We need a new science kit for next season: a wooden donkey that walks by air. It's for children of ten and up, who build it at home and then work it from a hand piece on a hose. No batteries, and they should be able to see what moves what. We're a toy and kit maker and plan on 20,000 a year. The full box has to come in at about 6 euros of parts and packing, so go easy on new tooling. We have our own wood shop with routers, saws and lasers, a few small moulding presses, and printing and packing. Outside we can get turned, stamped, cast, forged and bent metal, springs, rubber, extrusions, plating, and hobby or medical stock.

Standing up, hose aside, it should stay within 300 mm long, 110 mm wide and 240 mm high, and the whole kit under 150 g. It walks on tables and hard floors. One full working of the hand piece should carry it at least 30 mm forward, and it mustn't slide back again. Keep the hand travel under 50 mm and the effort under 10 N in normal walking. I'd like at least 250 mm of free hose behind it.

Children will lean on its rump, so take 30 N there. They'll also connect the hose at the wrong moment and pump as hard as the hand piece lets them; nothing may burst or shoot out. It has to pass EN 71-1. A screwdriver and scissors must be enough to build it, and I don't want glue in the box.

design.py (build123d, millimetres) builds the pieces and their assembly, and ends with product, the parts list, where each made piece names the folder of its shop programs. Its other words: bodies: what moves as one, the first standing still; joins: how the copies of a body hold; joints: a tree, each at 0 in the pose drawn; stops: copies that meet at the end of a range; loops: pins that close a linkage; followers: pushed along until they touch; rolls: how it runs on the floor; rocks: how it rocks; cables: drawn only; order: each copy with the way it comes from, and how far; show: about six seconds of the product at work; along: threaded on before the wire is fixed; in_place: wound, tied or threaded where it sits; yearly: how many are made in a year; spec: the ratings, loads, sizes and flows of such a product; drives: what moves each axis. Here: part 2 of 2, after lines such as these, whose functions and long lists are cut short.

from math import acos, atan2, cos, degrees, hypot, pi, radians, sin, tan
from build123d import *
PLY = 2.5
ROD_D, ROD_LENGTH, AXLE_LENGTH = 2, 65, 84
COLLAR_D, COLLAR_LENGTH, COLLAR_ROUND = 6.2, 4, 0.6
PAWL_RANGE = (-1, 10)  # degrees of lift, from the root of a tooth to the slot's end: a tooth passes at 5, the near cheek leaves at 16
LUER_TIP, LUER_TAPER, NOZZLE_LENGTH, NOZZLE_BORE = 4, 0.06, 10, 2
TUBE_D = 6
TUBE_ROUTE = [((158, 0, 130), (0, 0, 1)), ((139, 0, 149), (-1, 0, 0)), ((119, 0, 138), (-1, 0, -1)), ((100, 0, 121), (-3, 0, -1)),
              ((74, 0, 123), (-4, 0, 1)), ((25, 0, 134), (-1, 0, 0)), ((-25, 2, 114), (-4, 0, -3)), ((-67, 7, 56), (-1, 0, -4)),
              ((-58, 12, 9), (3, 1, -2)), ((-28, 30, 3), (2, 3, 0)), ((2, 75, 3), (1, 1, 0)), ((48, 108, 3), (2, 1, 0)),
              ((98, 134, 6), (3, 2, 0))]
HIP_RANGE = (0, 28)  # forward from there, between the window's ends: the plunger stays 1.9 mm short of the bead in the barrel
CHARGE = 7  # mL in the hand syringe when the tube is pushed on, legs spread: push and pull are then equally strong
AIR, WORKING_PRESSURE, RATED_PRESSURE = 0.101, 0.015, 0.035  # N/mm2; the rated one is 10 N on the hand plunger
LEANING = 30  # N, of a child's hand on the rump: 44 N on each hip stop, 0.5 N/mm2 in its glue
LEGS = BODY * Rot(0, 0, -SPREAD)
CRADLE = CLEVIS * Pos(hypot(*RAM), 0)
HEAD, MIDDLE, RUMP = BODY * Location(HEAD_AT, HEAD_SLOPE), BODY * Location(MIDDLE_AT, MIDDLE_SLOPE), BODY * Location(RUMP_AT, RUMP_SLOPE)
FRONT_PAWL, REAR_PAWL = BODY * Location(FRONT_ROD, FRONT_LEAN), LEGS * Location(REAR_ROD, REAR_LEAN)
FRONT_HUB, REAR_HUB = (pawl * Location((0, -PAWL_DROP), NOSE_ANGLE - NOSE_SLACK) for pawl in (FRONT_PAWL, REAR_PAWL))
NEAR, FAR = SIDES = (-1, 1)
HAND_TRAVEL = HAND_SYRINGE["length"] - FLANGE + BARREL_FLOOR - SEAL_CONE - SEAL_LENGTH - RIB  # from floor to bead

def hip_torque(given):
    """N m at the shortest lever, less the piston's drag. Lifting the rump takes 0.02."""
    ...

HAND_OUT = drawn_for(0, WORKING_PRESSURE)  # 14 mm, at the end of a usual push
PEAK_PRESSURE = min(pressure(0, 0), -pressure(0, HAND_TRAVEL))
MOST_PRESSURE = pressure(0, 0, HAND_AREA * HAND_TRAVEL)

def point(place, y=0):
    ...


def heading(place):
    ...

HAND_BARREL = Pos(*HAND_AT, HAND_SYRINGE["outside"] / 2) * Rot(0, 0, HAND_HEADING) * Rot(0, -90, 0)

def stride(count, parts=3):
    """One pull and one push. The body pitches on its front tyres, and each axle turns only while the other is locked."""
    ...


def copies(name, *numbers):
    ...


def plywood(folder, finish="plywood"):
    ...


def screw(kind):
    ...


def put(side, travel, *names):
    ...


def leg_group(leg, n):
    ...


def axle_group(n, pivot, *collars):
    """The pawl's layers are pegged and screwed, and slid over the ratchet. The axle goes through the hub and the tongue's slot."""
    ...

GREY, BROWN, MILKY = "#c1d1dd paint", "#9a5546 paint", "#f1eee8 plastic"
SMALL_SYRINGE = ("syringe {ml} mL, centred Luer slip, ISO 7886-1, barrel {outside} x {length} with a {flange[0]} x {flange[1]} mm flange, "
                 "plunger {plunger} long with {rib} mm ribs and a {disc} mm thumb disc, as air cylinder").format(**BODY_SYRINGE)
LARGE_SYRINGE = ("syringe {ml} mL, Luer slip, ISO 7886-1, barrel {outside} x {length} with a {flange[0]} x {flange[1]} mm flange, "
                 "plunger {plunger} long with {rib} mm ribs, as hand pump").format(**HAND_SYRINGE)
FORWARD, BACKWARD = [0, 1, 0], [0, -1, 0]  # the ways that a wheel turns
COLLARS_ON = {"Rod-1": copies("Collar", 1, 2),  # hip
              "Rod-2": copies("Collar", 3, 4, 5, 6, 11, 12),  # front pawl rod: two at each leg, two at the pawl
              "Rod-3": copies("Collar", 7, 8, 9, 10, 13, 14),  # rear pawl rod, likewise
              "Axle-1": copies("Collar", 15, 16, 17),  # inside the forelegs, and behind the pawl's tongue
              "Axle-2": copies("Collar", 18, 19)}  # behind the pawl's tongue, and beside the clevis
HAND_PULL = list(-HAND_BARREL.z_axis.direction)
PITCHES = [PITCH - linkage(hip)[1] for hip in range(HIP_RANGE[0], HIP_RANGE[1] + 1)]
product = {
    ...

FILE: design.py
    "pieces": {
        "Body side": plywood("body_side", GREY),
        "Hind leg": plywood("hind_leg", GREY),
        "Near hind leg": plywood("near_hind_leg", GREY),
        "Hip stop": plywood("hip_stop"),
        "Head plate": plywood("head_plate", GREY),
        "Middle plate": plywood("middle_plate"),
        "Rump plate": plywood("rump_plate", GREY),
        "Tail": plywood("tail", GREY),
        "Tail wedge": plywood("tail_wedge"),
        "Cradle": plywood("cradle"),
        "Saddle": plywood("saddle"),
        "Body backstop": plywood("body_backstop"),
        "Hand backstop": plywood("hand_backstop"),
        "Clevis plate": plywood("clevis_plate"),
        "Clevis spacer": plywood("clevis_spacer"),
        "Clevis back plate": plywood("clevis_back_plate"),
        "Ratchet": plywood("ratchet", BROWN),
        "Pawl": plywood("pawl", GREY),
        "Pawl cheek": plywood("pawl_cheek", GREY),
        "Pawl back cheek": plywood("pawl_back_cheek", GREY),
        "Pawl peg": plywood("pawl_peg", GREY),
        "Rod": {"folder": "rod", "material": "steel C45", "finish": "nickel"},
        "Axle": {"folder": "axle", "material": "steel C45", "finish": "nickel"},
        "Ratchet hub": {"folder": "ratchet_hub", "material": "PP", "finish": "#ff8a14 plastic"},
        "Rim": {"folder": "rim", "material": "PP", "finish": "#8e9093 plastic"},
        "Tyre": {"folder": "tyre", "material": "TPE", "finish": "black rubber"},
        "Collar": {"bought": f"push-on collar for {ROD_D} mm rod, {COLLAR_D} x {COLLAR_LENGTH}", "material": "LDPE",
                   "finish": "#ff5f35 plastic", "grams": 0.1},
        "Flank screw": screw("washer-head tapping screw PWB"),
        "Clevis screw": screw("washer-head tapping screw PWB"),
        "Layer screw": screw("pan-head tapping screw PB"),
        "Cable tie": {"bought": "cable tie 2.5 x 150, 80 N", "material": "PA6", "finish": MILKY, "grams": 0.25},
        "Body backstop tie": {"bought": "cable tie 2.5 x 150, 80 N", "material": "PA6", "finish": MILKY, "grams": 0.25},
        "Hand backstop tie": {"bought": "cable tie 2.5 x 150, 80 N", "material": "PA6", "finish": MILKY, "grams": 0.25},
        "Body barrel": {"bought": SMALL_SYRINGE, "material": "PP", "finish": "clear", "grams": 4},
        "Body plunger": {"bought": SMALL_SYRINGE, "material": "PP", "finish": MILKY, "grams": 2},
        "Body piston": {"bought": SMALL_SYRINGE, "material": "rubber", "finish": "black rubber", "grams": 1},
        "Hand barrel": {"bought": LARGE_SYRINGE, "material": "PP", "finish": "clear", "grams": 6},
        "Hand plunger": {"bought": LARGE_SYRINGE, "material": "PP", "finish": MILKY, "grams": 3.5},
        "Hand piston": {"bought": LARGE_SYRINGE, "material": "rubber", "finish": "black rubber", "grams": 1.7},
    },
    "bodies": {
        "body": [*copies("Body side", 1, 2), "Head plate-1", "Middle plate-1", "Rump plate-1", "Tail-1", "Tail wedge-1"],
        "hind legs": ["Near hind leg-1", "Hind leg-1", *copies("Hip stop", 1, 2), *copies("Rod", 1, 3), *COLLARS_ON["Rod-1"],
                      *COLLARS_ON["Rod-3"]],
        "front wheels": ["Axle-1", "Ratchet-1", "Ratchet hub-1", *COLLARS_ON["Axle-1"], *copies("Rim", 1, 2), *copies("Tyre", 1, 2)],
        "rear wheels": ["Axle-2", "Ratchet-2", "Ratchet hub-2", *COLLARS_ON["Axle-2"], *copies("Rim", 3, 4), *copies("Tyre", 3, 4)],
        "front pawl": ["Pawl-1", "Pawl peg-1", "Pawl cheek-1", "Pawl back cheek-1", *copies("Layer screw", 1, 2)],
        "rear pawl": ["Pawl-2", "Pawl peg-2", "Pawl cheek-2", "Pawl back cheek-2", *copies("Layer screw", 3, 4)],
        "cradle": ["Cradle-1", "Body barrel-1", *copies("Saddle", 1, 2), *copies("Cable tie", 1, 2), "Body backstop-1",
                   *copies("Body backstop tie", 1, 2)],
        "ram": ["Body plunger-1", "Body piston-1", "Clevis plate-1", "Clevis spacer-1", "Clevis back plate-1",
                *copies("Clevis screw", 1, 2)],
        "hand plunger": ["Hand plunger-1", "Hand piston-1"],
    },
    "joins": [
        ["Tail wedge-1", "Tail-1", "press"],  # a self-locking taper, pushed in until it is tight
        ["Hip stop-1", "Near hind leg-1", "glue"], ["Hip stop-2", "Hind leg-1", "glue"],
        *[[collar, on, "press"] for on, collars in COLLARS_ON.items() for collar in collars],
        *[[f"Ratchet hub-{n}", f"{other}-{n}", "press"] for n in (1, 2) for other in ("Axle", "Ratchet")],
        *[[f"Rim-{n}", f"Axle-{(n + 1) // 2}", "press"] for n in (1, 2, 3, 4)],
        *[[f"Tyre-{n}", f"Rim-{n}", "press"] for n in (1, 2, 3, 4)],
        *[[tie, held, "tie"] for tie in copies("Cable tie", 1, 2) for held in ("Body barrel-1", *copies("Saddle", 1, 2))],
        *[[f"{syringe} backstop tie-{n}", f"{syringe} {held}-1", "tie"] for syringe in ("Body", "Hand") for n in (1, 2)
          for held in ("barrel", "backstop")],
    ],
    "joints": [
        {"name": "hip", "type": "hinge", "on": "body", "moves": "hind legs", "at": point(LEGS), "axis": BACKWARD, "range": list(HIP_RANGE)},
        # The pawls let both axles turn forward only
        {"name": "front axle", "type": "hinge", "on": "body", "moves": "front wheels", "at": point(FRONT_HUB), "axis": FORWARD},
        {"name": "rear axle", "type": "hinge", "on": "hind legs", "moves": "rear wheels", "at": point(REAR_HUB), "axis": FORWARD},
        {"name": "front pawl", "type": "hinge", "on": "body", "moves": "front pawl", "at": point(FRONT_PAWL), "axis": BACKWARD, "range": list(PAWL_RANGE)},
        {"name": "rear pawl", "type": "hinge", "on": "hind legs", "moves": "rear pawl", "at": point(REAR_PAWL), "axis": BACKWARD, "range": list(PAWL_RANGE)},
        {"name": "trunnion", "type": "hinge", "on": "body", "moves": "cradle", "at": point(CRADLE), "axis": BACKWARD},
        {"name": "stroke", "type": "slide", "on": "cradle", "moves": "ram", "at": point(CRADLE), "axis": heading(CRADLE)},
        {"name": "hand", "type": "slide", "on": "body", "moves": "hand plunger", "at": list(HAND_BARREL.position), "axis": HAND_PULL,
         "range": [-HAND_OUT, HAND_TRAVEL - HAND_OUT]},
    ],
    "stops": [*[{"joint": "hip", "at": end, "between": [f"Hip stop-{n}", f"Body side-{n}"]} for end in HIP_RANGE for n in (1, 2)],
              *[{"joint": pawl, "at": PAWL_RANGE[1], "between": [f"Pawl back cheek-{n}", f"Axle-{n}"]}
                for n, pawl in enumerate(("front pawl", "rear pawl"), 1)]],
    "loops": [{"between": ["ram", "rear wheels"], "at": point(REAR_HUB), "axis": FORWARD}],
    "followers": [{"joint": "front pawl", "between": ["Pawl-1", "Ratchet-1"], "toward": -1},
                  {"joint": "rear pawl", "between": ["Pawl-2", "Ratchet-2"], "toward": -1}],
    # The hand is the motor; its syringe drives this one through the trapped air
    "drives": [{"joint": "hip", "by": ["Body barrel-1", "Body plunger-1"], "speed": 45,
                "rated": hip_torque(RATED_PRESSURE), "peak": hip_torque(PEAK_PRESSURE)}],
    "rolls": {"along": [1, 0, 0], "wheels": [["front axle", "Tyre-1"]]},
    "rocks": {"axis": FORWARD, "centre": point(FRONT_HUB), "range": [min(PITCHES), max(PITCHES)]},
    # Supply: no electrics. The hand syringe gives +-15 kPa in use and +-40 at its ends, through the one tube, straight to the body
    # syringe: nozzle bore 2, tube bore 3, no valve. The donkey stops when the hand stops; pulling the tube off vents it.
    "cables": [{"name": f"air tube, silicone 3 x 6, charged with {CHARGE} mL", "d": TUBE_D, "finish": "clear", "through": [
        ["cradle", point(CRADLE * Pos(PLY / 2, 0)), heading(CRADLE)],
        ["cradle", point(CRADLE * Pos(NOZZLE_LENGTH - PLY / 2, 0)), heading(CRADLE)],
        *[["body", list(at), list(way)] for at, way in TUBE_ROUTE],
        *[["body", list((HAND_BARREL * Pos(0, 0, z)).position), HAND_PULL] for z in (NOZZLE_LENGTH, PLY)]]}],
    "order": [
        {"put": ["Body side-2"]},
        {"group": "rump", "steps": [{"put": ["Rump plate-1"]}, {"put": ["Tail-1"], "from": heading(RUMP * Rot(0, 0, 90)), "travel": 20},
                                    put(NEAR, 20, "Tail wedge-1")]},
        put(NEAR, 15, "@rump"),
        put(NEAR, 15, "Head plate-1", "Middle plate-1"),
        put(FAR, 15, *copies("Flank screw", 3, 4)),
        put(FAR, 70, *copies("Rod", 1, 2)),
        leg_group("Hind leg-1", 2),
        put(FAR, 15, "@leg 2"),
        put(FAR, 70, "Rod-3"),
        put(FAR, 15, *copies("Collar", 2, 6, 10)),
        put(NEAR, 70, *copies("Collar", 5, 9)),
        put(NEAR, 60, *copies("Collar", 12, 14)),
        axle_group(1, FRONT_PAWL, put(FAR, 50, "Collar-17"), put(FAR, 35, "Collar-16"), put(NEAR, 35, "Collar-15")),
        axle_group(2, REAR_PAWL, put(FAR, 35, "Collar-18")),
        put(NEAR, 80, "@axle 1"),
        put(NEAR, 80, "@axle 2"),
        put(NEAR, 55, *copies("Collar", 11, 13)),
        put(NEAR, 25, *copies("Collar", 4, 8)),
        {"group": "ram", "steps": [{"put": ["Body barrel-1", "Body plunger-1", "Body piston-1"]},
                                   put(FAR, 30, "Body backstop-1"),  # the works fit both backstops
                                   {"put": copies("Body backstop tie", 1, 2), "in_place": "tied"},
                                   {"put": ["Cradle-1"], "from": heading(CRADLE), "travel": 20},
                                   {"put": copies("Saddle", 1, 2), "from": heading(CRADLE), "travel": 30},
                                   {"put": copies("Cable tie", 1, 2), "in_place": "tied"},
                                   put(FAR, 15, "Clevis spacer-1"), put(FAR, 15, "Clevis back plate-1"),
                                   put(NEAR, 15, "Clevis plate-1"), put(NEAR, 15, *copies("Clevis screw", 1, 2))]},
        put(NEAR, 70, "@ram"),
        put(NEAR, 50, "Collar-19"),
        # The screwed plates and the front rod stand square by themselves. The side meets what is loose in turn, for a free hand to
        # guide: the front axle 17 mm ahead of the tabs, the hip rod 8 mm ahead, then the trunnion, and last the rump plate.
        put(NEAR, 30, "Body side-1"),
        put(NEAR, 15, *copies("Flank screw", 1, 2)),
        leg_group("Near hind leg-1", 1),
        put(NEAR, 25, "@leg 1"),
        put(NEAR, 15, *copies("Collar", 1, 3, 7)),
        *[step for n, way in enumerate(2 * SIDES, 1) for step in (
            {"group": f"wheel {n}", "steps": [{"put": [f"Rim-{n}"]}, put(-way, 25, f"Tyre-{n}")]}, put(way, 25, f"@wheel {n}"))],
        {"group": "hand piece", "steps": [{"put": ["Hand barrel-1", "Hand plunger-1", "Hand piston-1"]},
                                          {"put": ["Hand backstop-1"], "from": [0, 0, 1], "travel": 30},
                                          {"put": copies("Hand backstop tie", 1, 2), "in_place": "tied"}]},
        {"put": ["@hand piece"], "from": [0, 0, 1], "travel": 30},
    ],
    "show": [*stride(0), *stride(1), *stride(2)],
    "spec": {"loads": [*[{"in": barrel, "bar": round(10 * MOST_PRESSURE, 1)} for barrel in ("Body barrel-1", "Hand barrel-1")],
                       {"on": "Rump plate-1", "newtons": LEANING, "way": [0, 0, -1]}],
             "grams": 116},
}
